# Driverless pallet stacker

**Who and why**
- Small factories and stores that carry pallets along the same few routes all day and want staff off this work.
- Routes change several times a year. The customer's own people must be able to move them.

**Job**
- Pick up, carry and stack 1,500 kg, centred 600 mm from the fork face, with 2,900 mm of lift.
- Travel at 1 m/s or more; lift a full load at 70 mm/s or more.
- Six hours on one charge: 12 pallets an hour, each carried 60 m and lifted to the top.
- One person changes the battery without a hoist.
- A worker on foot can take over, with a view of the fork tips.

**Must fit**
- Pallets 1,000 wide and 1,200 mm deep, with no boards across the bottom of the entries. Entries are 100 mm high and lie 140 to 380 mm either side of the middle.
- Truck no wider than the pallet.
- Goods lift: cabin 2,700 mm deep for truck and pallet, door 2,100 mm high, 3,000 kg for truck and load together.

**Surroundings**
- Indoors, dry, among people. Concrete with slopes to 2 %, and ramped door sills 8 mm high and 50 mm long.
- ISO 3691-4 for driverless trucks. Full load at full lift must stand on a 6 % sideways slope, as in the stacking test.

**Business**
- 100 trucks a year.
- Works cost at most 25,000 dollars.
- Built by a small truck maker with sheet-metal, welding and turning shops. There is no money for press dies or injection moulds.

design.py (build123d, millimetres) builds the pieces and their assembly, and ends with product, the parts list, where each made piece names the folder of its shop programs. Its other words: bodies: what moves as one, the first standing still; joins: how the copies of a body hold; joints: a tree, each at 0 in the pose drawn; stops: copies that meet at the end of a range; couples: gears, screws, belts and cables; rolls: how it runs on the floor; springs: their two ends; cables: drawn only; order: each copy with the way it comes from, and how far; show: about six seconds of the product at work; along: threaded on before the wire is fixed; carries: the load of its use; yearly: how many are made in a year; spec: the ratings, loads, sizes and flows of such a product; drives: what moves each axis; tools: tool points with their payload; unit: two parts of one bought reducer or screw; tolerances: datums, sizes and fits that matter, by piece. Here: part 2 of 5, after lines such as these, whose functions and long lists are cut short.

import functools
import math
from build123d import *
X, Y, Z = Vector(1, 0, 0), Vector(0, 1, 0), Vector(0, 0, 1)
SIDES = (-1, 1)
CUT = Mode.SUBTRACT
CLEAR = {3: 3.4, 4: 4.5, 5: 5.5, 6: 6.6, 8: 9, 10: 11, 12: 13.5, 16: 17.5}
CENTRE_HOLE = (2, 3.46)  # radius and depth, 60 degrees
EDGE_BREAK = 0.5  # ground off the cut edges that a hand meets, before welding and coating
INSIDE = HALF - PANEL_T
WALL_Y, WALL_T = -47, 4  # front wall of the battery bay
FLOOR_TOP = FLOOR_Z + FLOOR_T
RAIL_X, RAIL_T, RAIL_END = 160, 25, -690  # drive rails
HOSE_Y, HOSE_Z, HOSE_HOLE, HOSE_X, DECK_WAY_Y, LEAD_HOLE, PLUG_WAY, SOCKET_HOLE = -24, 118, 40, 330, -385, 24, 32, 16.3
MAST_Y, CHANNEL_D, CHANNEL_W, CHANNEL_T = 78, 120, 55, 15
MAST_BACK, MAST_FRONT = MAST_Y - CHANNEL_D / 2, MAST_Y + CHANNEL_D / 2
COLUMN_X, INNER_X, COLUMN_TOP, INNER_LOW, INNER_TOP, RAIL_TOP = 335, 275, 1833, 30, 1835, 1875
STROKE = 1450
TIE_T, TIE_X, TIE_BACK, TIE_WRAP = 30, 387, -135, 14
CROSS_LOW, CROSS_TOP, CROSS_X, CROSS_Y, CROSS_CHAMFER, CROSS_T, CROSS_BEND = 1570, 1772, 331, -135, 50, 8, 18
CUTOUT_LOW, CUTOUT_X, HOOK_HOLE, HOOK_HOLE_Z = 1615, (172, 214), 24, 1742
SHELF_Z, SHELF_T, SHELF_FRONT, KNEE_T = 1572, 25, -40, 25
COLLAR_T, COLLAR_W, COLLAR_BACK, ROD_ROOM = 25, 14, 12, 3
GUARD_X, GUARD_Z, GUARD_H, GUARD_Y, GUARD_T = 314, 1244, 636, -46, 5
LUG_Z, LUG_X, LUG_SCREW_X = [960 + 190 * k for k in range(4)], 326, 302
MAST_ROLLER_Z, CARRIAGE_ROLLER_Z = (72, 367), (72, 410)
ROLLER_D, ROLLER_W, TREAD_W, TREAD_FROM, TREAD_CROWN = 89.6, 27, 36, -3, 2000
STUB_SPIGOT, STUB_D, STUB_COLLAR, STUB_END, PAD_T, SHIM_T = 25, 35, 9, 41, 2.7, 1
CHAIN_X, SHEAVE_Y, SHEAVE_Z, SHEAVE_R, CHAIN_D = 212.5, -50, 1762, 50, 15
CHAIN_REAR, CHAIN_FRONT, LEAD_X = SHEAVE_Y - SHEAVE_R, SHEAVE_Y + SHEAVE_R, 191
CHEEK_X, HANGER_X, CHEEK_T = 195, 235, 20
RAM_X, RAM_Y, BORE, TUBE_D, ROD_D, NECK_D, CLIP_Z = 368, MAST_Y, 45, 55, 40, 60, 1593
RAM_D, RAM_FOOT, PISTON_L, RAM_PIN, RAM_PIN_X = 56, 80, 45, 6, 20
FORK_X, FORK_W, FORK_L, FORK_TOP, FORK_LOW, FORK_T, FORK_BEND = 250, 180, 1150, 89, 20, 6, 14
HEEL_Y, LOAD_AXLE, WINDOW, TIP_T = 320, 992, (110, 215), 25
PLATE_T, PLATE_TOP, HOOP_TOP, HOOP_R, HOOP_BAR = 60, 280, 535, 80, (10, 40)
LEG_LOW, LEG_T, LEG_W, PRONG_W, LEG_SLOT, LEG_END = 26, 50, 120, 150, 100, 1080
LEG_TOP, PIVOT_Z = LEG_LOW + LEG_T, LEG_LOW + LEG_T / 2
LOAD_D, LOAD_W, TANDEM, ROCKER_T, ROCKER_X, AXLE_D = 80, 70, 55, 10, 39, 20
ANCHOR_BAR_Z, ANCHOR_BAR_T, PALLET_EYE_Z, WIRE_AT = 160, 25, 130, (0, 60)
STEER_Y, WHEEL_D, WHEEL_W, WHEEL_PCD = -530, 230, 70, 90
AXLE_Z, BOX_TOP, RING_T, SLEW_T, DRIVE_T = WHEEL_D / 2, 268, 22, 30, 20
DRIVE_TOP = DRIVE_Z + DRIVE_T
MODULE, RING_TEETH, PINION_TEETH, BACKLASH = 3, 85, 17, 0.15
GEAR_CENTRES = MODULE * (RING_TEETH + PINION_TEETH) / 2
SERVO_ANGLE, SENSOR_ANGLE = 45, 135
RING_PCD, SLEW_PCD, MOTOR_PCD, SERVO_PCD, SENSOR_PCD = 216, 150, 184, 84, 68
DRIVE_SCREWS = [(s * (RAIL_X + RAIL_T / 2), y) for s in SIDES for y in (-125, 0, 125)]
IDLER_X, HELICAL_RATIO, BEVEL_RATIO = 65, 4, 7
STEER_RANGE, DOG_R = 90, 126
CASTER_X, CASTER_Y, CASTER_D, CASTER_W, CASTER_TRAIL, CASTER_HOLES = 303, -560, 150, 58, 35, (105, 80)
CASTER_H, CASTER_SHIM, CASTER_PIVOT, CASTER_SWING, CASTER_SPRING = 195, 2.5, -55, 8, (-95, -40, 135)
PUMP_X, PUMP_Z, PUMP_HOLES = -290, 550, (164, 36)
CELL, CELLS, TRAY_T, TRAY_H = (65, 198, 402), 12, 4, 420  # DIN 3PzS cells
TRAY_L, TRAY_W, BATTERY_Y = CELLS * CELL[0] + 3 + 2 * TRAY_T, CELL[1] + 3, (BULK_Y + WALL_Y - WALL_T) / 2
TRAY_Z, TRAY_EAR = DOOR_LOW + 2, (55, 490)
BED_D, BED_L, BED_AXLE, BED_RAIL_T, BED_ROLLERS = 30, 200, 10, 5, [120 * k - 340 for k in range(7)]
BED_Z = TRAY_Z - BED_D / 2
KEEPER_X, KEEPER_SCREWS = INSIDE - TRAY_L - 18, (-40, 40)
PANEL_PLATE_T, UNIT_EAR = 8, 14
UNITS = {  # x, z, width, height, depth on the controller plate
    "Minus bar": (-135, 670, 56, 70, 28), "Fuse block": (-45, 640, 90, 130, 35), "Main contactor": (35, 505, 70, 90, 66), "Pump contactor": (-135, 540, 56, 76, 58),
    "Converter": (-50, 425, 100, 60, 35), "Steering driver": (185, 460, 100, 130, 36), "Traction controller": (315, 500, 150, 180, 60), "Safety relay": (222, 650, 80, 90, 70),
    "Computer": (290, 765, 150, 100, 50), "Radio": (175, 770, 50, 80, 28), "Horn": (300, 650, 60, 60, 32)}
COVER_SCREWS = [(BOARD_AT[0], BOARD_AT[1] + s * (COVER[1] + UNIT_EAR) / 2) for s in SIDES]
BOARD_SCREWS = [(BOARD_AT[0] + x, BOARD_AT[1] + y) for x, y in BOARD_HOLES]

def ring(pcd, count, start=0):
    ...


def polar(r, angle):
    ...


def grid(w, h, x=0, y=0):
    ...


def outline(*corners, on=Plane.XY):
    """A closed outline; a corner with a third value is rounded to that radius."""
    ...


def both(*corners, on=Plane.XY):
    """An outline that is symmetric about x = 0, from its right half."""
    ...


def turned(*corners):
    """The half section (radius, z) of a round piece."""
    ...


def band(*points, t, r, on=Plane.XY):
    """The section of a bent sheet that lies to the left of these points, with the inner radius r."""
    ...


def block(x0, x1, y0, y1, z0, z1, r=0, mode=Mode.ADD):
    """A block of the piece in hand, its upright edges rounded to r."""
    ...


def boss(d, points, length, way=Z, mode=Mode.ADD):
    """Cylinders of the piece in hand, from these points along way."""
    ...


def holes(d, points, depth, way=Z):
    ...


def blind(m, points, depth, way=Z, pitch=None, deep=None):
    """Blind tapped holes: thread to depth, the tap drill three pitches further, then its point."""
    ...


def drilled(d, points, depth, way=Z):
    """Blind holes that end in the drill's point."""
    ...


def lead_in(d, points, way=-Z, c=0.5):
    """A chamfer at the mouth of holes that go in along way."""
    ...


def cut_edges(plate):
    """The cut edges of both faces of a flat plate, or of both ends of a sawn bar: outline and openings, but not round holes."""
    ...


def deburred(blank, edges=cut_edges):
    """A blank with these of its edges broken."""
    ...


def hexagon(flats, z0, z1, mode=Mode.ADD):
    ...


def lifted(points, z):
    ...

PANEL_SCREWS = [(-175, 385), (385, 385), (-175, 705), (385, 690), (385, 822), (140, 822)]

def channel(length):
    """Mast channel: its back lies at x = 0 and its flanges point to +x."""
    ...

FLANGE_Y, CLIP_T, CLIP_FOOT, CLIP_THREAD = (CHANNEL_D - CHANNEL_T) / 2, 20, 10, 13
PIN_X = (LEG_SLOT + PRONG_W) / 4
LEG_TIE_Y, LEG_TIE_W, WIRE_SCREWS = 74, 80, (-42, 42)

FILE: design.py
def make_collar():
    """Keeps a column's flanges from spreading at its head, beside the upper roller at full lift."""
    d, tip = CHANNEL_D / 2 + 0.3, CHANNEL_W - 1
    with BuildPart() as part:
        block(-COLLAR_BACK, tip, -d - COLLAR_W, d + COLLAR_W, 0, COLLAR_T, r=6)
        block(0, tip, -d, d, 0, COLLAR_T, mode=CUT)
        holes(ROD_D + 2 * ROD_ROOM, [(COLUMN_X - RAM_X, 0, 0)], COLLAR_T)  # a shallow hollow clears the piston rod
    return part.part


def crossmember_blank():
    """A crane's hooks go into the holes in its corners."""
    corner = [(CROSS_X - CROSS_CHAMFER, CROSS_Y), (CROSS_X, CROSS_Y + CROSS_CHAMFER), (CROSS_X, MAST_BACK)]
    with BuildPart() as part:
        extrude(band(*[(-x, y) for x, y in corner[::-1]], *corner, t=CROSS_T, r=CROSS_BEND, on=Plane.XY.offset(CROSS_LOW)), CROSS_TOP - CROSS_LOW, dir=Z)
        cutout = both((CUTOUT_X[0], CUTOUT_LOW, 48), (CUTOUT_X[1], CROSS_TOP, 42), (CUTOUT_X[1] + 45, CROSS_TOP), (CUTOUT_X[1] + 45, CROSS_TOP + 10), on=Plane.XZ.offset(-CROSS_Y))
        extrude(cutout, CROSS_T, dir=Y, mode=CUT)
        for s in SIDES:
            mouth, way = Vector(s * (CROSS_X - CROSS_CHAMFER / 2), CROSS_Y + CROSS_CHAMFER / 2, HOOK_HOLE_Z), Vector(-s, 1, 0).normalized()
            holes(HOOK_HOLE, [mouth], CROSS_T, way)
            lead_in(HOOK_HOLE, [mouth], way, EDGE_BREAK)
    return part.part


def crossmember_edges(member):
    """The upper and lower edges of both skins, and the rim of the cutout; its ends are welded."""
    skins = [face for face in member.faces() if abs(face.normal_at().Z) < 0.01 and face.bounding_box().min.Z < CROSS_LOW + 1]
    edges = [edge for face in skins for edge in face.outer_wire().edges()]
    return [edge for edge in edges if edges.count(edge) == 1 and edge.center().Y < MAST_BACK - 1]


def make_crossmember():
    return deburred(crossmember_blank(), crossmember_edges)


SWITCH_SCREWS, FLANGE_TIP = (-11, 11), COLUMN_X - CHANNEL_W + 2


def anchor_shelf_blank():
    """Takes the pull of both chains. Its wings are welded to the columns, so that no bare plate lies between them and the anchors."""
    x, y, cut = CROSS_X - CROSS_T, CROSS_Y + CROSS_T, CROSS_CHAMFER - CROSS_T * (2 - math.sqrt(2))
    with BuildPart() as part:
        extrude(both((x - cut, y, CROSS_BEND), (x, y + cut, CROSS_BEND), (x, MAST_BACK), (FLANGE_TIP, MAST_BACK), (FLANGE_TIP, 0, 20), (FLANGE_TIP - 36, SHELF_FRONT, 20)), SHELF_T)
        holes(CLEAR[16], [(s * CHAIN_X, CHAIN_REAR, 0) for s in SIDES], SHELF_T)
        blind(4, [(x, SHELF_FRONT, SHELF_T / 2) for x in SWITCH_SCREWS], 9, -Y)
    return part.part


def make_anchor_shelf():
    return deburred(anchor_shelf_blank())


def make_knee():
    """Inside the crossmember's top corner, it keeps the column from twisting under the upper roller. Drawn about the corner, and its middle height."""
    wide, length = CROSS_X - CROSS_T - FLANGE_TIP, MAST_BACK - CROSS_Y - CROSS_CHAMFER - 12
    with BuildPart() as part:
        extrude(outline((0, 0), (-wide, 0), (-wide, -20, 10), (-12, -length), (0, -length)), KNEE_T / 2, both=True)
    return part.part


GUARD_LUG_T, GUARD_HOLE = 5, 10  # the wide holes let the sheet grow with the heat; a sleeve in each takes the screw's preload


def make_guard_lug():
    """Drawn for the right side, about its middle height."""
    with BuildPart() as part:
        extrude(band((LUG_SCREW_X - 12, GUARD_Y), (LUG_X + GUARD_LUG_T, GUARD_Y), (LUG_X + GUARD_LUG_T, MAST_BACK), t=GUARD_LUG_T, r=GUARD_LUG_T), 10, both=True)
        holes(5, [(LUG_SCREW_X, GUARD_Y, 0)], GUARD_LUG_T, Y)
    return part.part


def make_guard():
    with BuildPart() as part:
        block(-GUARD_X, GUARD_X, -GUARD_H / 2, GUARD_H / 2, 0, GUARD_T, r=8)
        holes(GUARD_HOLE, [(s * LUG_SCREW_X, z - GUARD_Z, 0) for s in SIDES for z in LUG_Z], GUARD_T)
    return part.part


# ---- Inner mast: one weldment, and its low tie

LOW_TIE_SCREWS, LOW_TIE_THREAD = [(s * (INNER_X - CHANNEL_T / 2), z) for s in SIDES for z in (46, 82)], 20  # in line with the rails' webs


def inner_rail_blank():
    """It runs up through the top tie. Both flanges are tapped for the low tie, so that one piece serves both sides."""
    with BuildPart() as part:
        channel(RAIL_TOP - INNER_LOW)
        holes(STUB_SPIGOT, [(0, 0, z - INNER_LOW) for z in MAST_ROLLER_Z], CHANNEL_T, X)
        for s in SIDES:
            blind(8, [(INNER_X - x, s * CHANNEL_D / 2, z - INNER_LOW) for x, z in LOW_TIE_SCREWS if x > 0], LOW_TIE_THREAD, -s * Y)
    return part.part


def make_inner_rail():
    return deburred(inner_rail_blank())


TIE_FRONT = MAST_BACK + 23


def top_tie_blank():
    """Each end wraps a rail, backs its flanges and reaches out over a cylinder; the carriage's upper rollers rise between them."""
    tip, front, end = INNER_X - CHANNEL_W - 1, MAST_FRONT + TIE_WRAP, TIE_X
    with BuildPart() as part:
        extrude(both((end, TIE_BACK, 15), (end, front, 8), (tip, front, 3), (tip, MAST_FRONT + 0.3), (INNER_X, MAST_FRONT + 0.3), (INNER_X, MAST_BACK - 0.3), (tip, MAST_BACK - 0.3), (tip, TIE_FRONT)), TIE_T)
        holes(CLEAR[12], [(s * RAM_X, RAM_Y, 0) for s in SIDES], TIE_T)
    return part.part


def make_top_tie():
    return deburred(top_tie_blank())


LOW_TIE_T, LOW_TIE_X, LOW_TIE_END, LOW_TIE_ARCH = 12, INNER_X + 3, (34, 94), 84


def low_tie_blank():
    """Screwed on once the carriage has run in from below. Its ends pass under the chain anchors and its arch over the height encoder's lead.
    Its top reaches the limit switch 3 before the end of the stroke."""
    (low, high), top = LOW_TIE_END, SHELF_Z + SHELF_T / 2 - STROKE + 3
    with BuildPart() as part:
        extrude(both((110, LOW_TIE_ARCH, 20), (160, low, 20), (LOW_TIE_X, low, 4), (LOW_TIE_X, high, 4), (185, high, 20), (140, top, 20)), LOW_TIE_T)
        holes(CLEAR[8], lifted(LOW_TIE_SCREWS, 0), LOW_TIE_T)
    return part.part


def make_low_tie():
    return deburred(low_tie_blank())


def make_hanger():
    """Welded under the top tie and down the rail's rear flange."""
    back = SHEAVE_Y - 40
    with BuildPart() as part:
        extrude(outline((back, INNER_TOP), (MAST_BACK, INNER_TOP), (MAST_BACK, SHEAVE_Z - 80), (back, SHEAVE_Z - 30, 30)), CHEEK_T)
        holes(STUB_SPIGOT, [(SHEAVE_Y, SHEAVE_Z, 0)], CHEEK_T)
    return part.part


PAD_D, PAD_PEG, CLIP35 = 28, 12, (33, 1.5)


def make_stub_axle():
    """z = 0 is the face that is welded on; it takes a bearing of 35 x 27 and a DIN 471 circlip."""
    r, seat, peg = STUB_D / 2 + 0.005, STUB_COLLAR + ROLLER_W, STUB_SPIGOT / 2 - 0.1
    with BuildPart() as part:
        revolve(turned((0, -CHANNEL_T), (peg - 1, -CHANNEL_T), (peg, 1 - CHANNEL_T), (peg, 0), (23, 0), (23, STUB_COLLAR - 0.5), (22.5, STUB_COLLAR), (r, STUB_COLLAR),
                       (r, seat), (CLIP35[0] / 2, seat), (CLIP35[0] / 2, seat + 1.6), (r, seat + 1.6), (r, STUB_END - 1), (r - 1, STUB_END), (0, STUB_END)), Axis.Z)
        holes(PAD_PEG, [(0, 0, STUB_END)], 10, -Z)
    return part.part


def make_thrust_pad():
    """Runs on the web of a channel; the shim behind it is chosen to leave 0.3 of play."""
    r = PAD_PEG / 2 + 0.015
    with BuildPart() as part:
        revolve(turned((0, -8), (r - 0.5, -8), (r, -7), (r, 0), (PAD_D / 2, 0), (PAD_D / 2, PAD_T - 1), (PAD_D / 2 - 1, PAD_T), (0, PAD_T)), Axis.Z)
    return part.part


def make_mast_roller():
    """The outer ring of the bought bearing, with its crowned tread."""
    r, drop = ROLLER_D / 2, TREAD_W ** 2 / 8 / TREAD_CROWN
    with BuildPart() as part:
        with BuildSketch(Plane.XZ):
            with BuildLine():
                Polyline((r - drop, 0), (26.05, 0), (26.05, TREAD_W), (r - drop, TREAD_W))
                ThreePointArc((r - drop, TREAD_W), (r, TREAD_W / 2), (r - drop, 0))
            make_face()
        revolve(axis=Axis.Z)
    return part.part


SHEAVE_BORE, SHEAVE_FROM, SHEAVE_TO, CHAIN_W = 72, -6, 41, 26


def make_sheave():
    """z = 0 to 27 is the seat of a 3207 bearing, with a DIN 472 circlip behind it. The narrow groove is for the sensor lead.
    Its rims come so near the top tie that a slack chain can't leave it."""
    root, rim, seat = SHEAVE_R - CHAIN_D / 2 - 0.5, SHEAVE_R + 9, SHEAVE_BORE / 2 - 0.005
    chain, lead = ROLLER_W / 2, ROLLER_W / 2 + CHAIN_X - LEAD_X
    with BuildPart() as part:
        revolve(turned((seat + 0.8, SHEAVE_FROM), (rim - 1, SHEAVE_FROM), (rim, SHEAVE_FROM + 1), (rim, chain - CHAIN_W / 2), (root, chain - CHAIN_W / 2), (root, chain + CHAIN_W / 2), (rim, chain + CHAIN_W / 2),
                       (rim, lead - 3), (SHEAVE_R - 3, lead - 3), (SHEAVE_R - 3, lead + 3), (rim, lead + 3), (rim, SHEAVE_TO - 1), (rim - 1, SHEAVE_TO), (seat - 4, SHEAVE_TO),
                       (seat - 4, ROLLER_W), (seat, ROLLER_W), (seat, 0), (37.5, 0), (37.5, -2.65), (seat, -2.65), (seat, SHEAVE_FROM + 0.8)), Axis.Z)
    return part.part


# ---- Carriage and forks: one weldment

PLATE_X = FORK_X + FORK_W / 2 + HOOP_BAR[0]
PLATE_Y = HEEL_Y - PLATE_T
TIP_LEAD, PLATE_WINDOW = (FORK_X - 68, 73.5), (170, 152, 226)


def carriage_plate_blank():
    """It backs the whole section of each fork and its ribs, and leaves 5 all round inside for the sealing run. Their moment passes beside its two notches, which sets its thickness.
    A tip sensor's lead is laid from below into the bay in each notch's corner."""
    near, far, roof, bay = FORK_X - LEG_W / 2 - 4, FORK_X + LEG_W / 2 + 4, LEG_TOP + 2, (TIP_LEAD[0] - 4, TIP_LEAD[1] - 4.5)
    with BuildPart() as part:
        extrude(both((near, FORK_LOW, 2), (near, bay[1], 2), (*bay, 4), (bay[0], roof, 4), (far, roof, 4), (far, FORK_LOW, 2), (PLATE_X, FORK_LOW, 2), (PLATE_X, PLATE_TOP, 2)), PLATE_T)
        block(-PLATE_WINDOW[0], *PLATE_WINDOW, 0, PLATE_T, r=25, mode=CUT)
        holes(20, [(0, PALLET_EYE_Z, 0)], PLATE_T)
        lead_in(20, [(0, PALLET_EYE_Z, 0)], Z, EDGE_BREAK)
        blind(4, [(s * 22, PALLET_EYE_Z, PLATE_T) for s in SIDES], 9, -Z)
    return part.part


def make_carriage_plate():
    return deburred(carriage_plate_blank())


def make_hoop():
    """Stands on the carriage plate, flush with its ends."""
    with BuildPart() as part:
        extrude(band((PLATE_X, PLATE_TOP), (PLATE_X, HOOP_TOP), (-PLATE_X, HOOP_TOP), (-PLATE_X, PLATE_TOP), t=HOOP_BAR[0], r=HOOP_R - HOOP_BAR[0], on=Plane.XZ), HOOP_BAR[1] / 2, both=True)
    return part.part


CHEEK_BACK = MAST_BACK + 7


def cheek_blank():
    """Its rear shoulder meets the top tie at full lift."""
    low, top = CARRIAGE_ROLLER_Z[0] - 30, CARRIAGE_ROLLER_Z[1] + 32
    over_leg, shoulder, back, neck = LEG_TOP + 6, INNER_TOP - STROKE, CHEEK_BACK, TIE_FRONT + 4
    with BuildPart() as part:
        extrude(outline((back, low, 10), (MAST_FRONT - 22, low, 10), (MAST_FRONT - 2, over_leg, 10), (PLATE_Y, over_leg), (PLATE_Y, PLATE_TOP - 10), (MAST_FRONT - 20, top, 30), (neck, top, 15),
                        (neck, shoulder, 3), (back, shoulder)), CHEEK_T)
        holes(STUB_SPIGOT, [(MAST_Y, z, 0) for z in CARRIAGE_ROLLER_Z], CHEEK_T)
    return part.part


def make_cheek():
    return deburred(cheek_blank())


def make_anchor_bar():
    """Its ears reach round the cheeks to the chains. The carriage's lead is laid into the open slot."""
    back, tip, rail = CHAIN_FRONT - 19, CHAIN_X + 19.5, INNER_X - CHANNEL_W - 4
    with BuildPart() as part:
        extrude(both((CHEEK_X - 55, MAST_BACK + 3, 20), (LEAD_X - 13, back, 5), (tip, back, 8), (tip, MAST_BACK - 3, 3), (rail, MAST_BACK - 3, 3), (rail, CHEEK_BACK), (CHEEK_X, CHEEK_BACK), (CHEEK_X, 100)), ANCHOR_BAR_T)
        holes(CLEAR[16], [(s * CHAIN_X, CHAIN_FRONT, 0) for s in SIDES], ANCHOR_BAR_T)
        block(LEAD_X - 4.5, LEAD_X + 4.5, back - 10, CHAIN_FRONT + 4.5, 0, ANCHOR_BAR_T, r=4, mode=CUT)
        holes(5, [(*WIRE_AT, 0)], ANCHOR_BAR_T)
    return part.part


BLADE_L, TAPER_L, NOSE_DEEP = FORK_L - FORK_W / 2, 150, 40
FORK_BEVEL, RIB_BEVEL = 5, 6.5  # weld preparations of 45 degrees at the heel (ISO 9692): a single bevel on the fork and a double one on the rib


def fork_blank():
    """Its origin is the middle of the heel's top edge."""
    w, deep = FORK_W / 2, FORK_TOP - FORK_LOW
    with BuildPart() as part:
        extrude(band((w, -deep), (w, 0), (-w, 0), (-w, -deep), t=FORK_T, r=FORK_BEND, on=Plane.XZ), BLADE_L, dir=Y)
        extrude(outline((BLADE_L - TAPER_L, -deep), (BLADE_L, -deep), (BLADE_L, -NOSE_DEEP), on=Plane.YZ), w, both=True, mode=CUT)
        block(-WINDOW[0] / 2, WINDOW[0] / 2, LOAD_AXLE - HEEL_Y - WINDOW[1] / 2, LOAD_AXLE - HEEL_Y + WINDOW[1] / 2, -FORK_T, 0, r=6, mode=CUT)
    return part.part


def fork_edges(fork):
    """The lower edges of both flanges, and the rim of the window."""
    soles = [face for face in fork.faces() if face.normal_at().Z < -0.9 and face.center().Z < -NOSE_DEEP]
    return [edge for face in soles for edge in face.edges() if edge.length > FORK_T + 1] + fork.faces().sort_by(Axis.Z)[-1].inner_wires()[0].edges()


def make_fork():
    w, deep = FORK_W / 2, FORK_TOP - FORK_LOW
    with BuildPart() as heel:
        extrude(both((w, -2 * deep), (w, 0, FORK_BEND + FORK_T), on=Plane.XZ), BLADE_L, dir=Y)
        chamfer(heel.faces().sort_by(Axis.Y)[0].edges().sort_by(Axis.Z)[1:], FORK_BEVEL)
    with BuildPart() as part:
        add(deburred(fork_blank(), fork_edges))
        add(heel.part, mode=Mode.INTERSECT)
    return part.part


TIP_EYE, TIP_EYE_L, TIP_EYE_Y, TIP_WINDOW, TIP_SCREW_Y, TIP_FLAT = 12, 60, 78, 9, 35, 5.5


def make_fork_tip():
    """The sensor lies wholly inside it, against a shoulder 12 behind the nose, and is drawn out rearwards."""
    with BuildPart() as part:
        with BuildSketch():
            Circle(FORK_W / 2)
            split(bisect_by=Plane.XZ, keep=Keep.BOTTOM)
        extrude(amount=TIP_T)
        drilled(TIP_EYE + 0.2, [(0, 0, TIP_T / 2)], TIP_EYE_Y, Y)
        holes(TIP_WINDOW, [(0, 0, TIP_T / 2)], FORK_W, Y)
        holes(5, [(0, TIP_SCREW_Y, 0)], TIP_T / 2)
    return part.part


RIB_T, RIB_L = 15, 505


def rib_blank():
    """Doubles a flange from the heel, where the moment is greatest."""
    top = FORK_TOP - FORK_T - FORK_BEND
    with BuildPart() as part:
        extrude(outline((0, FORK_LOW), (RIB_L, FORK_LOW), (RIB_L, FORK_LOW + 26), (RIB_L - 200, top), (0, top)), RIB_T)
    return part.part


def rib_edges(rib):
    """The edges that lie open under the fork."""
    return [edge for edge in cut_edges(rib) if edge.center().Y < FORK_LOW + 1]

def make_fork_rib():
    with BuildPart() as part:
        add(rib_blank())
        chamfer(part.faces().sort_by(Axis.X)[0].edges().filter_by(Axis.Y), RIB_BEVEL)
        add(deburred(rib_blank(), rib_edges), mode=Mode.INTERSECT)
    return part.part


# ---- Lift cylinders

TUBE_FROM, PORT_Z, PORT_THREAD, PORT_DEEP, PORT_SEAT, PORT_FACE = RAM_FOOT - 6, HOSE_Z - LEG_TOP, 18, 34, 26, 24.5
GLAND_Z = RAM_FOOT + PISTON_L + STROKE
GLAND_NOSE, GLAND_TOP, GLAND_D, NECK_L, SOCKET_L, NUT_THREAD, THREAD_L = 20, 56, 51, 52, 20, 55, 19
TUBE_TO, VENT_AT, NUT_HEAD = GLAND_Z + GLAND_NOSE, 4, GLAND_NOSE + NECK_L + 1 - GLAND_TOP
ROD_END_L, STUD_L = 40, 24
ROD_L = INNER_TOP - LEG_TOP - RAM_FOOT - PISTON_L - ROD_END_L
SEAL, GUIDE, ROD_SEAL, WIPER = (35, 6, 8), (42, 22, 15), (47, 46, 6), (46, NUT_HEAD + 1, 4)  # root diameter, from, width of each groove
O_RING, O_GROOVE, O_SEAT = (48, 2), (48.8, 35, 2.7), (52, 23, 26)  # the seat in the neck: diameter, and where its lead-in starts and ends
BASE_BEVEL, BORE_FIT, BORE_RA = 4, "H8", 0.4
TUBE_STOCK = f"seamless hydraulic cylinder tube EN 10305-1 E355+SR, {TUBE_D} x {BORE}, honed as sold to {BORE_FIT} and Ra {BORE_RA}"
TUBE_MOUTH, TUBE_LEAD, ROD_LEAD = BORE + 2, (0.75, 0.25, 2.5), (0.45, 1.7)  # lead-ins for the seals, under 20 degrees as ISO 5597 asks: rise, and where they lie from the end


def make_ram_base():
    """Its shoulder is bevelled for the butt weld to the tube."""
    r, peg = RAM_D / 2, BORE / 2 - 0.1
    with BuildPart() as part:
        revolve(turned((0, 0), (r - 1, 0), (r, 1), (r, TUBE_FROM - BASE_BEVEL), (r - BASE_BEVEL, TUBE_FROM), (peg, TUBE_FROM), (peg, RAM_FOOT - 1), (peg - 1, RAM_FOOT), (0, RAM_FOOT)), Axis.Z)
        blind(12, [(0, 0, 0)], 18)
        drilled(RAM_PIN + 0.2, [(-RAM_PIN_X, 0, 0)], 12)  # a pin in the leg keeps the port pointing rearwards
        holes(PORT_SEAT, [(PORT_FACE, 0, PORT_Z)], r, X)  # ISO 9974 port, M16 x 1.5
        blind(16, [(r, 0, PORT_Z)], PORT_THREAD, -X, 1.5, PORT_DEEP)
        holes(8, [(0, 0, PORT_Z)], RAM_FOOT)
    return part.part


def make_ram_tube():
    """Cup seal, guide ring and the gland's nose fit its honed bore. No hole crosses the way of the cup seal, and the lead-in at the top is wider than its lip."""
    r, top = BORE / 2, TUBE_TO - TUBE_FROM
    with BuildPart() as part:
        revolve(turned((r, 0), (TUBE_D / 2, 0), (TUBE_D / 2, top), (TUBE_MOUTH / 2, top), (r + TUBE_LEAD[0], top - TUBE_LEAD[1]), (r, top - TUBE_LEAD[2])), Axis.Z)
    return part.part


def make_ram_neck():
    """Welded over the tube's end, which lies at z = 0; threaded M55 x 1.5 for the nut. It stands clear of the gland all round, and only the O-ring touches its seat."""
    r, socket, thread, core = NECK_D / 2, TUBE_D / 2 + 0.1, NUT_THREAD / 2, NUT_THREAD / 2 - 0.54 * 1.5
    seat, start, end = O_SEAT
    with BuildPart() as part:
        revolve(turned((socket, -SOCKET_L), (r, -SOCKET_L), (r, NECK_L - 0.5), (r - 0.5, NECK_L), (thread, NECK_L), (thread, NECK_L - THREAD_L), (core, NECK_L - THREAD_L),
                       (core, end), (seat / 2, start), (seat / 2, 0), (socket, 0)), Axis.Z)
        holes(5, [(0, 0, VENT_AT)], NECK_D, -X)  # for the breather
    return part.part


def make_gland():
    """Guides the rod and stops the piston; only its nose centres it. The piston's cup holds the oil; the seals here keep dirt from the room above it, which breathes through the cross hole and a filter."""
    nose, r, bore, relief, guide = BORE / 2 - 0.04, GLAND_D / 2, ROD_D / 2 + 0.04, ROD_D / 2 + 0.5, GLAND_NOSE + VENT_AT + 3
    root, groove, wide = O_GROOVE
    with BuildPart() as part:
        revolve(turned((relief, 0), (nose - 0.6, 0), (nose, 1.2), (nose, GLAND_NOSE), (r, GLAND_NOSE), (r, groove), (root / 2, groove), (root / 2, groove + wide), (r, groove + wide),
                       (r, GLAND_TOP - 0.5), (r - 0.5, GLAND_TOP), (bore, GLAND_TOP), (bore, guide + 2), (relief, guide)), Axis.Z)
        holes(ROD_SEAL[0], [(0, 0, ROD_SEAL[1])], ROD_SEAL[2])
        holes(3, [(0, 0, GLAND_NOSE + VENT_AT)], GLAND_D, -X)
    return part.part


def make_ram_nut():
    """Presses the gland onto the tube's end and holds the wiper; it stands clear of the rod."""
    r, thread, bore, top = NECK_D / 2, NUT_THREAD / 2, ROD_D / 2 + 0.75, NUT_HEAD + 8
    with BuildPart() as part:
        revolve(turned((bore, 0), (thread - 1.2, 0), (thread, 1.2), (thread, NUT_HEAD - 3), (thread - 1.2, NUT_HEAD - 3), (thread - 1.2, NUT_HEAD), (r - EDGE_BREAK, NUT_HEAD), (r, NUT_HEAD + EDGE_BREAK),
                       (r, top - 1), (r - 1, top), (bore + EDGE_BREAK, top), (bore, top - EDGE_BREAK)), Axis.Z)
        holes(WIPER[0], [(0, 0, WIPER[1])], WIPER[2])
        holes(4, lifted(ring(NECK_D - 8, 2), top), 4, -Z)  # for a pin spanner
    return part.part


def make_piston():
    """Its M16 stud screws into the rod; the cup seal is stretched over the low lip."""
    r, lip, top = BORE / 2 - 0.15, SEAL[0] / 2 + 1.2, PISTON_L + STUD_L
    grooves = [p for low, (d, z, w) in ((lip, SEAL), (r, GUIDE)) for p in ((low, z), (d / 2, z), (d / 2, z + w), (r, z + w))]
    with BuildPart() as part:
        revolve(turned((0, 0), (lip - 1, 0), (lip, 2.5), *grooves, (r, PISTON_L - 0.5), (r - 0.5, PISTON_L), (6.5, PISTON_L), (6.5, PISTON_L + 4), (8, PISTON_L + 4), (8, top - 1.5), (6.5, top), (0, top)), Axis.Z)
    return part.part


def make_piston_seal():
    """A polyurethane cup that opens towards the oil. It bears 25 MPa over a gap of 0.25; here 13 MPa act over 0.21 at most."""
    inner, outer, high = SEAL[0] / 2, BORE / 2, SEAL[2] - 0.5
    with BuildPart() as part:
        revolve(turned((inner, 0), (inner + 1.3, 0), (inner + 1.7, 4), (outer - 1.7, 4), (outer - 0.7, 0), (outer + 0.7, 0), (outer - 0.2, high), (inner, high)), Axis.Z)
    return part.part


def make_rod():
    """Solid and chromed. At full lift it is a free strut from the tube clip to the top tie."""
    r = ROD_D / 2
    with BuildPart() as part:
        revolve(turned((0, 0), (r, 0), (r, ROD_L - ROD_LEAD[1]), (r - ROD_LEAD[0], ROD_L), (0, ROD_L)), Axis.Z)
        blind(16, [(0, 0, 0)], STUD_L + 4)
        blind(16, [(0, 0, ROD_L)], STUD_L + 4, -Z)
    return part.part


def make_rod_end():
    """Screwed into the rod, which is too long for the lathe. Its cone of 15 degrees opens rod seal and wiper."""
    r = ROD_D / 2 - 0.2
    with BuildPart() as part:
        revolve(turned((0, -STUD_L), (6.5, -STUD_L), (8, 1.5 - STUD_L), (8, -4), (6.5, -4), (6.5, 0), (r, 0), (r, ROD_END_L - 7.5), (r - 2, ROD_END_L), (0, ROD_END_L)), Axis.Z)
        blind(12, [(0, 0, ROD_END_L)], 24, -Z)
    return part.part


def make_breather():
    with BuildPart() as part:
        boss(5, [(0, 0, -4)], 4)
        hexagon(8, 0, 3)
        revolve(turned((0, 3), (3.5, 3), (2.5, 8), (0, 8)), Axis.Z)
    return part.part


ELBOW_AT, ELBOW_L, TEE_X = RAM_Y - PORT_FACE - HOSE_Y, 36, 24


def make_burst_valve():
    """With a long swivel elbow that points along y."""
    with BuildPart() as part:
        boss(16, [(0, 0, -12)], 12)
        hexagon(22, 0, 26)
        boss(16, [(0, 0, 26)], ELBOW_AT + 9 - 26)
        boss(14, [(0, 0, ELBOW_AT)], ELBOW_L, Y)
        holes(6, [(0, 0, -12)], ELBOW_AT + 16)
        holes(5.5, [(0, 0, ELBOW_AT)], ELBOW_L, Y)
    return part.part


def make_hose_tee():
    """With two swivel elbows that point up, along -y."""
    out = HOSE_Y - WALL_Y
    elbows = [(s * TEE_X, 0, out) for s in SIDES]
    with BuildPart() as part:
        boss(16, [(0, 0, -34)], 34)
        hexagon(24, 0, 8)
        block(-11, 11, -11, 11, 8, out + 11, r=3)
        boss(16, [(-TEE_X - 9, 0, out)], 2 * TEE_X + 18, X)
        boss(14, elbows, ELBOW_L, -Y)
        holes(6, [(-TEE_X - 4, 0, out)], 2 * TEE_X + 8, X)
        holes(5.5, elbows, ELBOW_L, -Y)
        holes(8, [(0, 0, -34)], 36 + out)
    return part.part


def make_tube_clip():
    """Screwed to the column's back, at -x. It leaves the tube 1.5 of play, so that the cylinder follows the inner mast."""
    r, out, back, d = TUBE_D / 2 + 1.5, TUBE_D / 2 + 11, COLUMN_X - RAM_X, CHANNEL_D / 2
    with BuildPart() as part:
        with BuildSketch():
            add(outline((back, -d), (back + CLIP_FOOT, -d, 2), (back + CLIP_FOOT, -out, 5), (0, -out), (0, out), (back + CLIP_FOOT, out, 5), (back + CLIP_FOOT, d, 2), (back, d)))
            add(Circle(out, mode=Mode.PRIVATE) & Rectangle(out, 2 * out, align=(Align.MIN, Align.CENTER), mode=Mode.PRIVATE))
            with Locations((back, 0)):
                SlotCenterToCenter(-2 * back, 2 * r, mode=CUT)
        extrude(amount=CLIP_T)
        holes(CLEAR[8], [(back, s * FLANGE_Y, CLIP_T / 2) for s in SIDES], CLIP_FOOT, X)
    return part.part


ANCHOR_TOP = 82


def make_chain_anchor():
    """Bought with the chain; z = 0 is the face that its nuts bear on."""
    with BuildPart() as part:
        extrude(outline((-10, 40), (10, 40), (10, ANCHOR_TOP, 6), (-10, ANCHOR_TOP, 6), on=Plane.YZ), 12, both=True)
        boss(16, [(0, 0, -62)], 102)
        boss(6, [(-14, 0, ANCHOR_TOP - 10)], 28, X)
    return part.part


def make_power_pack():
    """Valve block with the pump, its mounting flange at y = 0 and the lowering valve behind."""
    w, h = PUMP_HOLES[0] / 2 + 12, 30
    with BuildPart() as part:
        block(-w, w, -10, 0, -h, h)
        block(-65, 65, -150, -10, -h, h, r=6)
        boss(34, [(25, -150, 0)], 62, -Y)
        boss(20, [(-HOSE_X - PUMP_X, -150, 0)], 28, -Y)
        boss(16, [(-HOSE_X - PUMP_X, -167, 0)], 30, -Z)
        holes(CLEAR[8], [(x, 0, z) for x, z in grid(*PUMP_HOLES)], 10, -Y)
    return part.part


def make_pump_motor():
    with BuildPart() as part:
        revolve(turned((0, 0), (63, 0), (63, 14), (57, 14), (57, 170), (61, 170), (61, 205, 10), (0, 205)), Axis.Z)
        boss(8, [(s * 25, 0, 205) for s in SIDES], 16)
    return part.part


TANK, TANK_X = (210, 140, 230), -10  # set outwards, clear of the drive plate


def make_oil_tank():
    """Holds 6 litres, of which the two cylinders take 4.6."""
    w, d, h = TANK[0] / 2, TANK[1] / 2, TANK[2]
    with BuildPart() as part:
        block(-w, w, -d, d, -h, 0, r=18)
        block(w - 3, w + 18, -50, -26, -30, -6)
        boss(26, [(w + 18, -38, -30)], 55)  # filler with its breather
        block(3 - w, w - 3, 3 - d, d - 3, 3 - h, -6, r=15, mode=CUT)
    return part.part


def sensor(w, h, d, screws, m=4):
    """A block sensor with two screws through it, along z."""
    block(-w / 2, w / 2, -h / 2, h / 2, 0, d, r=3)
    holes(CLEAR[m], [(x, 0, 0) for x in screws], d)


def make_limit_switch():
    with BuildPart() as part:
        sensor(32, 18, 22, SWITCH_SCREWS)
        boss(12, [(0, 0, 22)], 20)
    return part.part


def make_pallet_sensor():
    with BuildPart() as part:
        sensor(56, 30, 22, (-22, 22))
        boss(18, [(0, 0, -20)], 20)
    return part.part


def make_tip_sensor():
    """A steel barrel with a flat for its set screw; it looks along z, and its face lies at z = 0.9."""
    r = TIP_EYE / 2
    with BuildPart() as part:
        revolve(turned((0, -TIP_EYE_L), (r, -TIP_EYE_L), (r, 0), (r - 1.5, 0.9), (0, 0.9)), Axis.Z)
        block(-r, r, TIP_FLAT, r, TIP_SCREW_Y - TIP_EYE_Y - 5, TIP_SCREW_Y - TIP_EYE_Y + 5, mode=CUT)
    return part.part


def make_wire_encoder():
    with BuildPart() as part:
        sensor(98, 24, 4, WIRE_SCREWS, 5)
        block(-32, 32, -28, 28, 0, 44, r=8)
        boss(10, [(0, WIRE_AT[1] - LEG_TIE_Y, 44)], 6)
    return part.part


# ---- Load rollers; round pieces lie along their own z. They are under the forks

ROLLER_DROP = LOAD_D / 2 - PIVOT_Z


def make_rocker():
    with BuildPart() as part:
        extrude(both((TANDEM + 19, ROLLER_DROP - 17, 16), (TANDEM + 19, ROLLER_DROP + 19, 16), (0, 24, 60)), ROCKER_T)
        holes(AXLE_D + 0.05, [(s * TANDEM, ROLLER_DROP, 0) for s in SIDES], ROCKER_T)
        holes(AXLE_D + 0.1, [(0, 0, 0)], ROCKER_T)
        lead_in(AXLE_D + 0.05, [(s * TANDEM, ROLLER_DROP, ROCKER_T) for s in SIDES])
        lead_in(AXLE_D + 0.1, [(0, 0, ROCKER_T)])
        holes(4, [(s * TANDEM, -40, ROCKER_T / 2) for s in SIDES], 80, Y)
    return part.part


def pin(half, cross_d, crosses):
    r = AXLE_D / 2
    with BuildPart() as part:
        revolve(turned((0, -half), (r - 1, -half), (r, 1 - half), (r, half - 1), (r - 1, half), (CENTRE_HOLE[0], half), (0, half - CENTRE_HOLE[1])), Axis.Z)
        holes(cross_d, [(0, -r, z) for z in crosses], AXLE_D, Y)
    return part.part


def make_roller_axle():
    return pin(ROCKER_X + ROCKER_T, 4, [s * (ROCKER_X + ROCKER_T / 2) for s in SIDES])


def make_rocker_pin():
    return pin(PRONG_W / 2, 5, [PIN_X])


def make_roller_spacer():
    return tube(AXLE_D + 0.2, 27, ROCKER_X - LOAD_W / 2)


def make_load_roller():
    """Bought, polyurethane on a steel hub, bored for two 6204 bearings."""
    r, w, seat = LOAD_D / 2, LOAD_W / 2, 23.495
    with BuildPart() as part:
        revolve(turned((seat, 0.8 - w), (seat + 0.8, -w), (r, -w, 3), (r, w, 3), (seat + 0.8, w), (seat, w - 0.8), (seat, w - 14), (20, w - 14), (20, 14 - w), (seat, 14 - w)), Axis.Z)
    return part.part


# ---- Casters, drawn about the swivel axis from the floor
# Each wheel yields 12.5, enough for a sill of 8, the drive tyre's squash of 1 and 2.5 of its wear. Its spring presses with 1.2 kN, rising to 2, which leaves the drive wheel
# 3.8 kN at least. Then it meets a stop, and soon after that a skid of the bulkhead meets the floor: with 1,500 kg at full lift the truck tips sideways
# at 6.8 per cent of slope however the casters stand, the bending of the legs counted.

def make_caster_plate():
    with BuildPart() as part:
        block(-68, 68, -55, 55, CASTER_H - 8, CASTER_H, r=12)
        revolve(turned((0, CASTER_H - 8), (44, CASTER_H - 8), (44, 178), (12, 178), (12, 172), (20, 172), (20, 167), (0, 167)), Axis.Z)
        holes(CLEAR[10], lifted(grid(*CASTER_HOLES), CASTER_H - 8), 8)
    return part.part


def make_caster_shim():
    """Two lie on each caster; they come out as the drive tyre wears."""
    with BuildPart() as part:
        block(-68, 68, -55, 55, 0, CASTER_SHIM, r=12)
        holes(CLEAR[10], lifted(grid(*CASTER_HOLES), 0), CASTER_SHIM)
    return part.part


CASTER_STOP_R = 38


def make_caster_fork():
    """Swivels, and carries the arm's pivot, its stop pin and the seat of its spring."""
    axle, w, front = CASTER_D / 2, CASTER_W / 2 + 5.5, CASTER_SPRING[0] - 5
    with BuildPart() as part:
        for x in (-w - 4.5, w):
            extrude(outline((front, 170), (front, axle - 16, 10), (CASTER_PIVOT + 14, axle - 16, 10), (CASTER_PIVOT + 22, 115, 20), (24, 170), on=Plane.YZ.offset(x)), 4.5, dir=X)
        boss(94, [(0, 0, 166)], 11.9)
        block(-w - 4.5, w + 4.5, front, 0, 166, 174)
        block(-w, w, front, CASTER_SPRING[0], 110, 170)
        boss(16, [(-w, CASTER_PIVOT, axle)], 2 * w, X)
        boss(12, [(-w, CASTER_PIVOT - CASTER_STOP_R, axle)], 2 * w, X)
        holes(24.2, [(0, 0, 150)], 30)
        holes(41, [(0, 0, 150)], 22.1)
    return part.part


def make_caster_arm():
    """A bell crank, drawn about its pivot. The ends of its slots are the stops."""
    reach, w, seat, high = CASTER_TRAIL - CASTER_PIVOT, CASTER_W / 2 + 0.5, CASTER_SPRING[1] - CASTER_PIVOT, CASTER_SPRING[2] + 22 - CASTER_D / 2
    with BuildPart() as part:
        for x in (-w - 4.5, w):
            extrude(outline((-49, -16, 8), (reach + 18, -16, 14), (reach + 18, 18, 14), (seat + 12, high), (seat, high), (-14, 18, 10), (-49, 18, 8), on=Plane.YZ.offset(x)), 4.5, dir=X)
        block(-w, w, seat, seat + 6, high - 44, high)
        boss(20, [(-w, reach, 0)], 2 * w, X)
        holes(16.1, [(-w - 5, 0, 0)], 2 * w + 10, X)
        with BuildSketch(Plane.YZ):
            SlotArc(Edge.make_circle(CASTER_STOP_R, start_angle=180 - CASTER_SWING, end_angle=180), 12.1)
        extrude(amount=w + 5, both=True, mode=CUT)
    return part.part


def make_caster_wheel():
    r, w = CASTER_D / 2, CASTER_W / 2
    with BuildPart() as part:
        revolve(turned((10.05, -w), (24, -w), (26, -10), (54, -10), (57, -w + 2), (r, -w + 2, 5), (r, w - 2, 5), (57, w - 2), (54, 10), (26, 10), (24, w), (10.05, w)), Axis.Z)
    return part.part


# ---- Drive, drawn about the steering axis

SERVO_AT, SENSOR_AT = polar(GEAR_CENTRES, SERVO_ANGLE), polar(GEAR_CENTRES, SENSOR_ANGLE)
# The dog trips a switch just past each end of the range, and meets a stop screw five degrees further on.
STEER_STOPS, STEER_SWITCHES = [[polar(r, 180 + s * a) for s in SIDES] for r, a in ((DOG_R + 2, STEER_RANGE + 12), (DOG_R - 2, STEER_RANGE + 2))]
SERVO_SCREWS = [(SERVO_AT[0] + x, SERVO_AT[1] + y) for x, y in ring(SERVO_PCD, 4)]
SENSOR_SCREWS = [(SENSOR_AT[0] + x, SENSOR_AT[1] + y) for x, y in ring(SENSOR_PCD, 3, 15)]
MOTOR_PILOT, SERVO_PILOT, SENSOR_PILOT, RING_BORE, SHAFT_D, KEY_W, KEYWAY = 110, 60, 36, 160, 20, 6, 12.8
PINION_Z, PINION_T, SENSOR_GEAR_Z, SENSOR_GEAR_T = BOX_TOP + 1, 25, BOX_TOP + 4, 14
DOG_Z, RING_SEAT, SEAT_CHAMFER = 13, 16, 0.8
SLEW_PILOT, SPIGOT_H, SLEW_SEAT = 188, 4, (18, 10.5)


def make_drive_plate():
    """The motor's pilot enters the middle seat from above, and the slewing bearing's collar from below."""
    with BuildPart() as part:
        block(-RAIL_X - RAIL_T - 5, RAIL_X + RAIL_T + 5, -160, 165, 0, DRIVE_T, r=15)
        for d, p in ((MOTOR_PILOT, (0, 0)), (SERVO_PILOT, SERVO_AT), (SENSOR_PILOT, SENSOR_AT)):
            holes(d + 0.05, [(*p, 0)], DRIVE_T)
            lead_in(d + 0.05, [(*p, DRIVE_T)], c=SEAT_CHAMFER)
        for d, points in ((CLEAR[12], DRIVE_SCREWS), (CLEAR[10], ring(SLEW_PCD, 6)), (8, ring(MOTOR_PCD, 4, 45) + STEER_SWITCHES), (6, SERVO_SCREWS), (4, SENSOR_SCREWS), (16, STEER_STOPS)):
            holes(d, lifted(points, 0), DRIVE_T)
        holes(SLEW_SEAT[0], lifted(ring(SLEW_PCD, 6), DRIVE_T), SLEW_SEAT[1], -Z)
    return part.part


def teeth(count):
    """An involute gear of 20 degrees, with a tooth on +x."""
    pitch = MODULE * count / 2
    base, tip, root = pitch * math.cos(math.radians(20)), pitch + MODULE, pitch - 1.25 * MODULE
    involute = lambda r: math.degrees(math.sqrt(r * r / base ** 2 - 1) - math.acos(base / r))
    half = lambda r: 90 / count - math.degrees(BACKLASH / 2 / pitch) + involute(pitch) - involute(max(r, base))
    start = max(base, root + 0.3 * MODULE)
    radii = [start + (tip - start) * (k / 5) ** 1.5 for k in range(6)]
    step, foot = 360 / count, half(start) + math.degrees(0.25 * MODULE / root)
    heel = 0.85 * half(start) + 0.15 * foot
    with BuildLine() as tooth:
        for s in SIDES:
            Spline(*[polar(r, s * half(r)) for r in radii])
        ThreePointArc(polar(tip, -half(tip)), polar(tip, 0), polar(tip, half(tip)))
        Polyline(polar(start, half(start)), polar(root + 0.2 * MODULE, heel), polar(root, foot), polar(root, step - foot), polar(root + 0.2 * MODULE, step - heel), polar(start, step - half(start)))
    return Face(Wire([edge.rotate(Axis.Z, k * step) for k in range(count) for edge in tooth.edges()]))


def meshed(angle, z):
    """The place of a small gear whose teeth mesh with the ring gear at this angle."""
    turn = angle + 180 - (0.5 - angle * RING_TEETH / 360 % 1) * 360 / PINION_TEETH
    x, y = polar(GEAR_CENTRES, angle)
    return Location((x, STEER_Y + y, z), (0, 0, turn))


def make_ring_gear():
    """Its spigot centres it in the slewing bearing, and its bore centres the gearbox."""
    r, top = SLEW_PILOT / 2 - 0.025, RING_T + SPIGOT_H
    with BuildPart() as part:
        extrude(teeth(RING_TEETH), RING_T, dir=Z)
        revolve(turned((0, RING_T), (r, RING_T), (r, top - 1), (r - 1, top), (0, top)), Axis.Z)
        holes(RING_BORE + 0.05, [(0, 0, 0)], top)
        lead_in(RING_BORE + 0.05, [(0, 0, 0)], Z, 1)
        holes(CLEAR[8], lifted(ring(RING_PCD, 6, 30), 0), RING_T)
    return part.part


def make_pinion():
    with BuildPart() as part:
        extrude(teeth(PINION_TEETH), PINION_T, dir=Z)
        holes(SHAFT_D + 0.02, [(0, 0, 0)], PINION_T)
        lead_in(SHAFT_D + 0.02, [(0, 0, PINION_T)])
        block(0, KEYWAY, -KEY_W / 2, KEY_W / 2, 0, PINION_T, mode=CUT)  # DIN 6885 keyway
    return part.part


def make_sensor_gear():
    """Its set screw bears on the flat of the encoder's shaft, and a retaining ring lies under it."""
    with BuildPart() as part:
        extrude(teeth(PINION_TEETH), SENSOR_GEAR_T, dir=Z)
        boss(30, [(0, 0, SENSOR_GEAR_T)], 14)
        holes(10.02, [(0, 0, 0)], SENSOR_GEAR_T + 14)
        lead_in(10.02, [(0, 0, SENSOR_GEAR_T + 14)])
        holes(5, [(0, 0, SENSOR_GEAR_T + 7)], 15, X)
    return part.part


def make_slewing_outer():
    with BuildPart() as part:
        revolve(turned((SLEW_PILOT / 2, 0), (118, 0), (118, 25), (93.1, 25), (93.1, 20), (98.1, 15), (93.1, 10), (93.1, SPIGOT_H + 0.5), (SLEW_PILOT / 2, SPIGOT_H + 0.5)), Axis.Z)
        holes(CLEAR[8], lifted(ring(RING_PCD, 6, 30), 0), 25)
        holes(14, lifted(ring(RING_PCD, 6, 30), RING_SEAT), 9)
        holes(10, [(-118, 0, DOG_Z)], 17, X)
    return part.part


def make_slewing_inner():
    collar, top = MOTOR_PILOT / 2, SLEW_T + 6
    with BuildPart() as part:
        revolve(turned((50, 5), (93, 5), (93, 10.05), (97.95, 15), (93, 19.95), (93, SLEW_T), (collar, SLEW_T), (collar, top - 1), (collar - 1, top), (50, top)), Axis.Z)
        holes(10, lifted(ring(SLEW_PCD, 6), 5), SLEW_T)
    return part.part


def make_gearbox():
    """Housing of the bought wheel gearbox: a helical stage on top, a bevel stage beside the wheel."""
    with BuildPart() as part:
        boss(250, [(0, 0, 236)], BOX_TOP - 236)
        boss(RING_BORE, [(0, 0, BOX_TOP)], 4)
        boss(164, [(40, 0, AXLE_Z)], 56, X)
        boss(100, [(96, 0, AXLE_Z)], 8, X)
        extrude(both((70, AXLE_Z + 20), (48, 236), on=Plane.YZ.offset(40)), 56, dir=X)
        boss(12, [(96, y, AXLE_Z + z) for y, z in ring(136, 8, 22.5)], 5, X)
        holes(146, [(46, 0, AXLE_Z)], 40, X)
        holes(45.1, [(40, 0, AXLE_Z)], 57, X)
        holes(20.1, [(IDLER_X, 0, AXLE_Z + 50)], 100)
        holes(107, [(IDLER_X, 0, 243)], 18)
        holes(36.1, [(0, 0, 243)], 30)
        holes(44.2, [(0, 0, 262.9)], 4.2)
        holes(8, lifted(ring(RING_PCD, 6, 30), BOX_TOP), 20, -Z)
    return part.part


def make_wheel_shaft():
    """With its flange and the crown wheel, whose teeth aren't drawn; z points to +x of the truck."""
    with BuildPart() as part:
        revolve(turned((0, 6), (24, 6), (25, 7), (25, 18), (56, 18), (56, 34), (22.5, 34), (22.5, 46.1), (70, 46.1), (70, 54.5), (54, 54.5), (50, 52), (22.5, 52), (22.5, 96.9), (0, 96.9)), Axis.Z)
        holes(10, lifted(ring(WHEEL_PCD, 6), 18), 16)
    return part.part


def make_gearbox_idler():
    with BuildPart() as part:
        revolve(turned((0, AXLE_Z + 54), (8, AXLE_Z + 54), (10, AXLE_Z + 70), (10, 243.1), (51.5, 243.1), (51.5, 260.9), (10, 260.9), (10, 264.9), (0, 264.9)), Axis.Z)
    return part.part


def make_gearbox_input():
    """The motor's shaft floats in it by 0.15, more than the four pilots between them stray, and turns it by a key."""
    with BuildPart() as part:
        revolve(turned((0, 243.1), (13, 243.1), (13, 261.5), (18, 261.5), (18, 263), (22, 263), (22, 267), (18, 267), (18, 330), (0, 330)), Axis.Z)
        holes(SHAFT_D + 0.3, [(0, 0, 292)], 38)
        lead_in(SHAFT_D + 0.3, [(0, 0, 330)], c=1)
        block(0, KEYWAY, -KEY_W / 2, KEY_W / 2, 292, 330, mode=CUT)
    return part.part


def make_wheel_centre():
    w = WHEEL_W / 2
    with BuildPart() as part:
        revolve(turned((25.03, 4), (82, 4, 6), (86, -w), (95, -w), (95, w), (86, w), (82, 18, 6), (25.03, 18)), Axis.Z)
        holes(CLEAR[10], lifted(ring(WHEEL_PCD, 6), 4), 14)
    return part.part


def make_tyre():
    w = WHEEL_W / 2
    with BuildPart() as part:
        revolve(turned((95, -w), (AXLE_Z, 3 - w, 5), (AXLE_Z, w - 3, 5), (95, w)), Axis.Z)
    return part.part


MOTOR_L, BRAKE_L, MOTOR_STUDS = 215, 50, (-28, 0, 28)


def make_traction_motor():
    with BuildPart() as part:
        revolve(turned((10.1, -4), (MOTOR_PILOT / 2, -4), (MOTOR_PILOT / 2, 0), (100, 0), (100, 10), (80, 10), (80, 28), (74, 28), (74, 190), (80, 190), (80, MOTOR_L, 5), (10.1, MOTOR_L),
                       (10.1, 200), (46, 200), (46, 20), (10.1, 20)), Axis.Z)
        with Locations((0, 0, 109)), PolarLocations(76, 24):
            Box(8, 5, 162)
        block(70, 112, -42, 42, 160, 205, r=4)
        boss(8, [(96, y, 205) for y in MOTOR_STUDS], 14)
        holes(CLEAR[8], lifted(ring(MOTOR_PCD, 4, 45), 0), 10)
    return part.part


def make_traction_rotor():
    r = SHAFT_D / 2
    with BuildPart() as part:
        revolve(turned((0, -46), (r - 1, -46), (r, -45), (r, 20.1), (16, 20.1), (16, 32), (45.5, 32), (45.5, 188), (16, 188), (16, 199.9), (r, 199.9), (r, MOTOR_L + BRAKE_L + 22), (0, MOTOR_L + BRAKE_L + 22)), Axis.Z)
        block(0, 12.5, -KEY_W / 2, KEY_W / 2, -42, -12)
    return part.part


def make_brake():
    with BuildPart() as part:
        revolve(turned((53, 0), (65, 0), (65, BRAKE_L, 3), (14, BRAKE_L), (14, 10), (53, 10)), Axis.Z)
        boss(10, lifted(ring(112, 3, 30), BRAKE_L), 6)
    return part.part


def make_motor_encoder():
    with BuildPart() as part:
        boss(58, [(0, 0, 0)], 30)
        block(20, 40, -8, 8, 8, 24)
        holes(SHAFT_D + 0.2, [(0, 0, 0)], 24)
    return part.part


def make_steering_servo():
    """Servo motor on a planetary reducer; z = 0 is the face of its flange."""
    with BuildPart() as part:
        with BuildSketch():
            RectangleRounded(74, 74, 6, rotation=45)
        extrude(amount=10)
        boss(SERVO_PILOT, [(0, 0, -40)], 40)
        boss(64, [(0, 0, 10)], 85)
        block(-30, 30, -30, 30, 95, 215, r=8)
        boss(54, [(0, 0, 215)], 24)
        block(30, 36, -18, 18, 190, 212)
        holes(26.1, [(0, 0, -40)], 46)
        holes(CLEAR[6], lifted(ring(SERVO_PCD, 4), 0), 10)
    return part.part


def make_servo_shaft():
    """z = 0 is the pinion's underside."""
    with BuildPart() as part:
        revolve(turned((0, 0.5), (9.5, 0.5), (SHAFT_D / 2, 1), (SHAFT_D / 2, PINION_T), (13, PINION_T), (13, DRIVE_TOP - PINION_Z + 5.9), (0, DRIVE_TOP - PINION_Z + 5.9)), Axis.Z)
        block(6.5, 11, 0.01 - KEY_W / 2, KEY_W / 2 - 0.01, 3, 23, mode=CUT)  # P9: the key sits tight
        holes(8, [(0, 0, 0.5)], 18)
    return part.part


def make_key():
    with BuildPart() as part:
        block(6.5, 12.5, -KEY_W / 2, KEY_W / 2, 3, 23)
    return part.part


def make_steering_encoder():
    with BuildPart() as part:
        revolve(turned((5.05, -30), (SENSOR_PILOT / 2, -30), (SENSOR_PILOT / 2, 0), (40, 0), (40, 5), (28, 5), (28, 52, 3), (0, 52), (0, 0), (5.05, 0)), Axis.Z)
        boss(12, [(0, 0, 52)], 12)
        holes(CLEAR[4], lifted(ring(SENSOR_PCD, 3, 15), 0), 5)
    return part.part


ENCODER_FLAT = 4.3


def make_encoder_shaft():
    """With its flat, and the groove for a DIN 6799 ring."""
    top = DRIVE_TOP - SENSOR_GEAR_Z - 0.1
    with BuildPart() as part:
        revolve(turned((0, -3.5), (4.5, -3.5), (5, -3), (5, -1.05), (4, -1.05), (4, 0), (5, 0), (5, top), (0, top)), Axis.Z)
        block(ENCODER_FLAT, 5, -5, 5, SENSOR_GEAR_T + 2, SENSOR_GEAR_T + 12, mode=CUT)
    return part.part


def make_steering_switch():
    """M8 x 1 proximity switch, set by its thread and lock nut; z = 0 is the top of the drive plate."""
    with BuildPart() as part:
        boss(8, [(0, 0, -27)], 50)
        hexagon(13, 0, 4)
    return part.part


# ---- Battery and controls

def make_tray():
    """Each end rises above the cells to an eye for hand or hook."""
    w, (ear, top) = TRAY_W / 2, TRAY_EAR
    with BuildPart() as part:
        extrude(band((-TRAY_L / 2, top), (-TRAY_L / 2, 0), (TRAY_L / 2, 0), (TRAY_L / 2, top), t=TRAY_T, r=4, on=Plane.XZ), w, both=True)
        extrude(both((w, -10), (w, TRAY_H), (ear + 15, TRAY_H, 10), (ear, top, 20), on=Plane.YZ), TRAY_L, both=True, mode=Mode.INTERSECT)
        extrude(both((43, TRAY_H + 10, 10), (43, top - 28, 10), (0, top - 18, 30), on=Plane.YZ), TRAY_L, both=True, mode=CUT)
    return part.part


def make_tray_side():
    with BuildPart() as part:
        extrude(both((TRAY_L / 2 - 2, 2, 6), (TRAY_L / 2 - 2, TRAY_H, 3)), TRAY_T)
    return part.part


POLE_Y, POLE_TOP = 58, CELL[2] + 22


def make_cell():
    with BuildPart() as part:
        extrude(both((CELL[0] / 2 - 4, 0), (CELL[0] / 2 - 0.1, 4), (CELL[0] / 2 - 0.1, CELL[2]), on=Plane.XZ), CELL[1] / 2, both=True)
        boss(24, [(0, s * POLE_Y, CELL[2]) for s in SIDES], POLE_TOP - CELL[2])
        boss(34, [(0, 0, CELL[2])], 16)
    return part.part


GUIDE_W, GUIDE_T, GUIDE_Z, GUIDE_FLARE, KEEPER_H, KEEPER_BAR = 20, 12, TRAY_Z + 6, 90, 60, (35, 120)
BED_RAIL_Y, KEEPER_CLAMP_Z = BED_L / 2 + 1, 48


def make_battery_guide():
    """Lies along a wall of the bay, at y = 0. It runs out at the sill in a flare of 11 degrees, and leaves the tray 2.5 of play."""
    with BuildPart() as part:
        extrude(outline((-INSIDE + 1, 0), (INSIDE - 20, 0), (INSIDE - 20, GUIDE_W), (GUIDE_FLARE - INSIDE, GUIDE_W, 100), (-INSIDE + 1, 2)), GUIDE_T / 2, both=True)
    return part.part


def make_roller_rail():
    """Stands on the battery floor; the rollers' axles drop into its slots."""
    top, slot = BED_Z + 8, BED_AXLE + 0.4
    with BuildPart() as part:
        block(BED_ROLLERS[0] - 25, BED_ROLLERS[-1] + 25, FLOOR_TOP, top, 0, BED_RAIL_T)
        for x in BED_ROLLERS:
            block(x - slot / 2, x + slot / 2, BED_Z - BED_AXLE / 2, top + 5, 0, BED_RAIL_T, r=2, mode=CUT)
    return part.part


def make_bed_roller():
    """The tube with its two bearings, whose inside isn't drawn"""
    with BuildPart() as part:
        Cylinder(BED_D / 2, BED_L)
        Cylinder(BED_D / 2 - 2, BED_L - 24, mode=CUT)
        Cylinder(BED_AXLE / 2 + 0.05, BED_L, mode=CUT)
    return part.part

def make_battery_keeper():
    """Keeps the battery from rolling against the door; its set screw presses the tray against the far panel."""
    with BuildPart() as part:
        Box(*KEEPER_BAR, KEEPER_H, align=(Align.CENTER, Align.CENTER, Align.MIN))
        holes(CLEAR[10], [(0, y, 0) for y in KEEPER_SCREWS], KEEPER_H)
        holes(10, [(-KEEPER_BAR[0] / 2, 0, KEEPER_CLAMP_Z)], KEEPER_BAR[0], X)
    return part.part


UNIT_SCREWS = [(x, z + s * (h + UNIT_EAR) / 2) for x, z, w, h, d in UNITS.values() for s in SIDES]
TERMINALS = {  # where leads end on each unit's face; capitals are studs, the others sockets
    "Battery plug": {"IN+": (17, -30), "IN-": (-17, -30), "B+": (-17, 30), "B-": (17, 30)}, "Minus bar": {"IN": (-13, 20), "PUMP": (-13, -20), "DRIVE": (13, -20)},
    "Fuse block": {"FEED": (-25, 48), "control": (25, 48), "MAIN": (28, -16), "BUS": (-14, -48), "PUMP": (-28, -16), "DRIVE": (28, 16), "steering": (28, -48)},
    "Main contactor": {"IN": (18, 25), "OUT": (-18, 25), "coil": (0, -28)}, "Pump contactor": {"IN": (14, 20), "OUT": (-14, 20), "coil": (0, -24)},
    "Converter": {"in": (-30, 0), "out": (30, 0)}, "Steering driver": {"power": (28, -45), "motor": (0, 10), "feedback": (0, 45), "can": (30, 45)},
    "Traction controller": {"B+": (-55, 65), "B-": (-25, 65), "U": (-40, -10), "V": (0, -10), "W": (40, -10), "can in": (20, 70), "can out": (50, 70), "encoder": (50, 40), "brake": (20, 40), "key": (-10, 40), "tiller": (50, 15)},
    "Safety relay": {"key": (-26, 33), "in": (0, 33), "watchdog": (26, 33), "belly": (-26, 11), "speed": (0, 11), "brake out": (26, 11),
                     "left radar": (-26, -11), "box radar": (0, -11), "right radar": (26, -11), "out": (-26, -33), "brake in": (26, -33)},
    "Computer": {"board": (-55, -30), "lan": (-55, 30), "mode": (0, -30), "camera": (45, -30), "display": (0, 30), "watchdog": (45, 30)},
    "Radio": {"lan": (0, -20)}, "Horn": {"in": (0, -18)}}
TERMINAL_H = 10


def make_controller_plate():
    with BuildPart() as part:
        extrude(outline((-190, 370, 8), (400, 370, 8), (400, 836, 8), (125, 836, 8), (125, 724, 8), (-190, 724, 8)), PANEL_PLATE_T)
        holes(CLEAR[6], lifted(PANEL_SCREWS, 0), PANEL_PLATE_T)
        holes(5, lifted(UNIT_SCREWS + COVER_SCREWS, 0), PANEL_PLATE_T)
        holes(3, lifted(BOARD_SCREWS, 0), PANEL_PLATE_T)
    return part.part
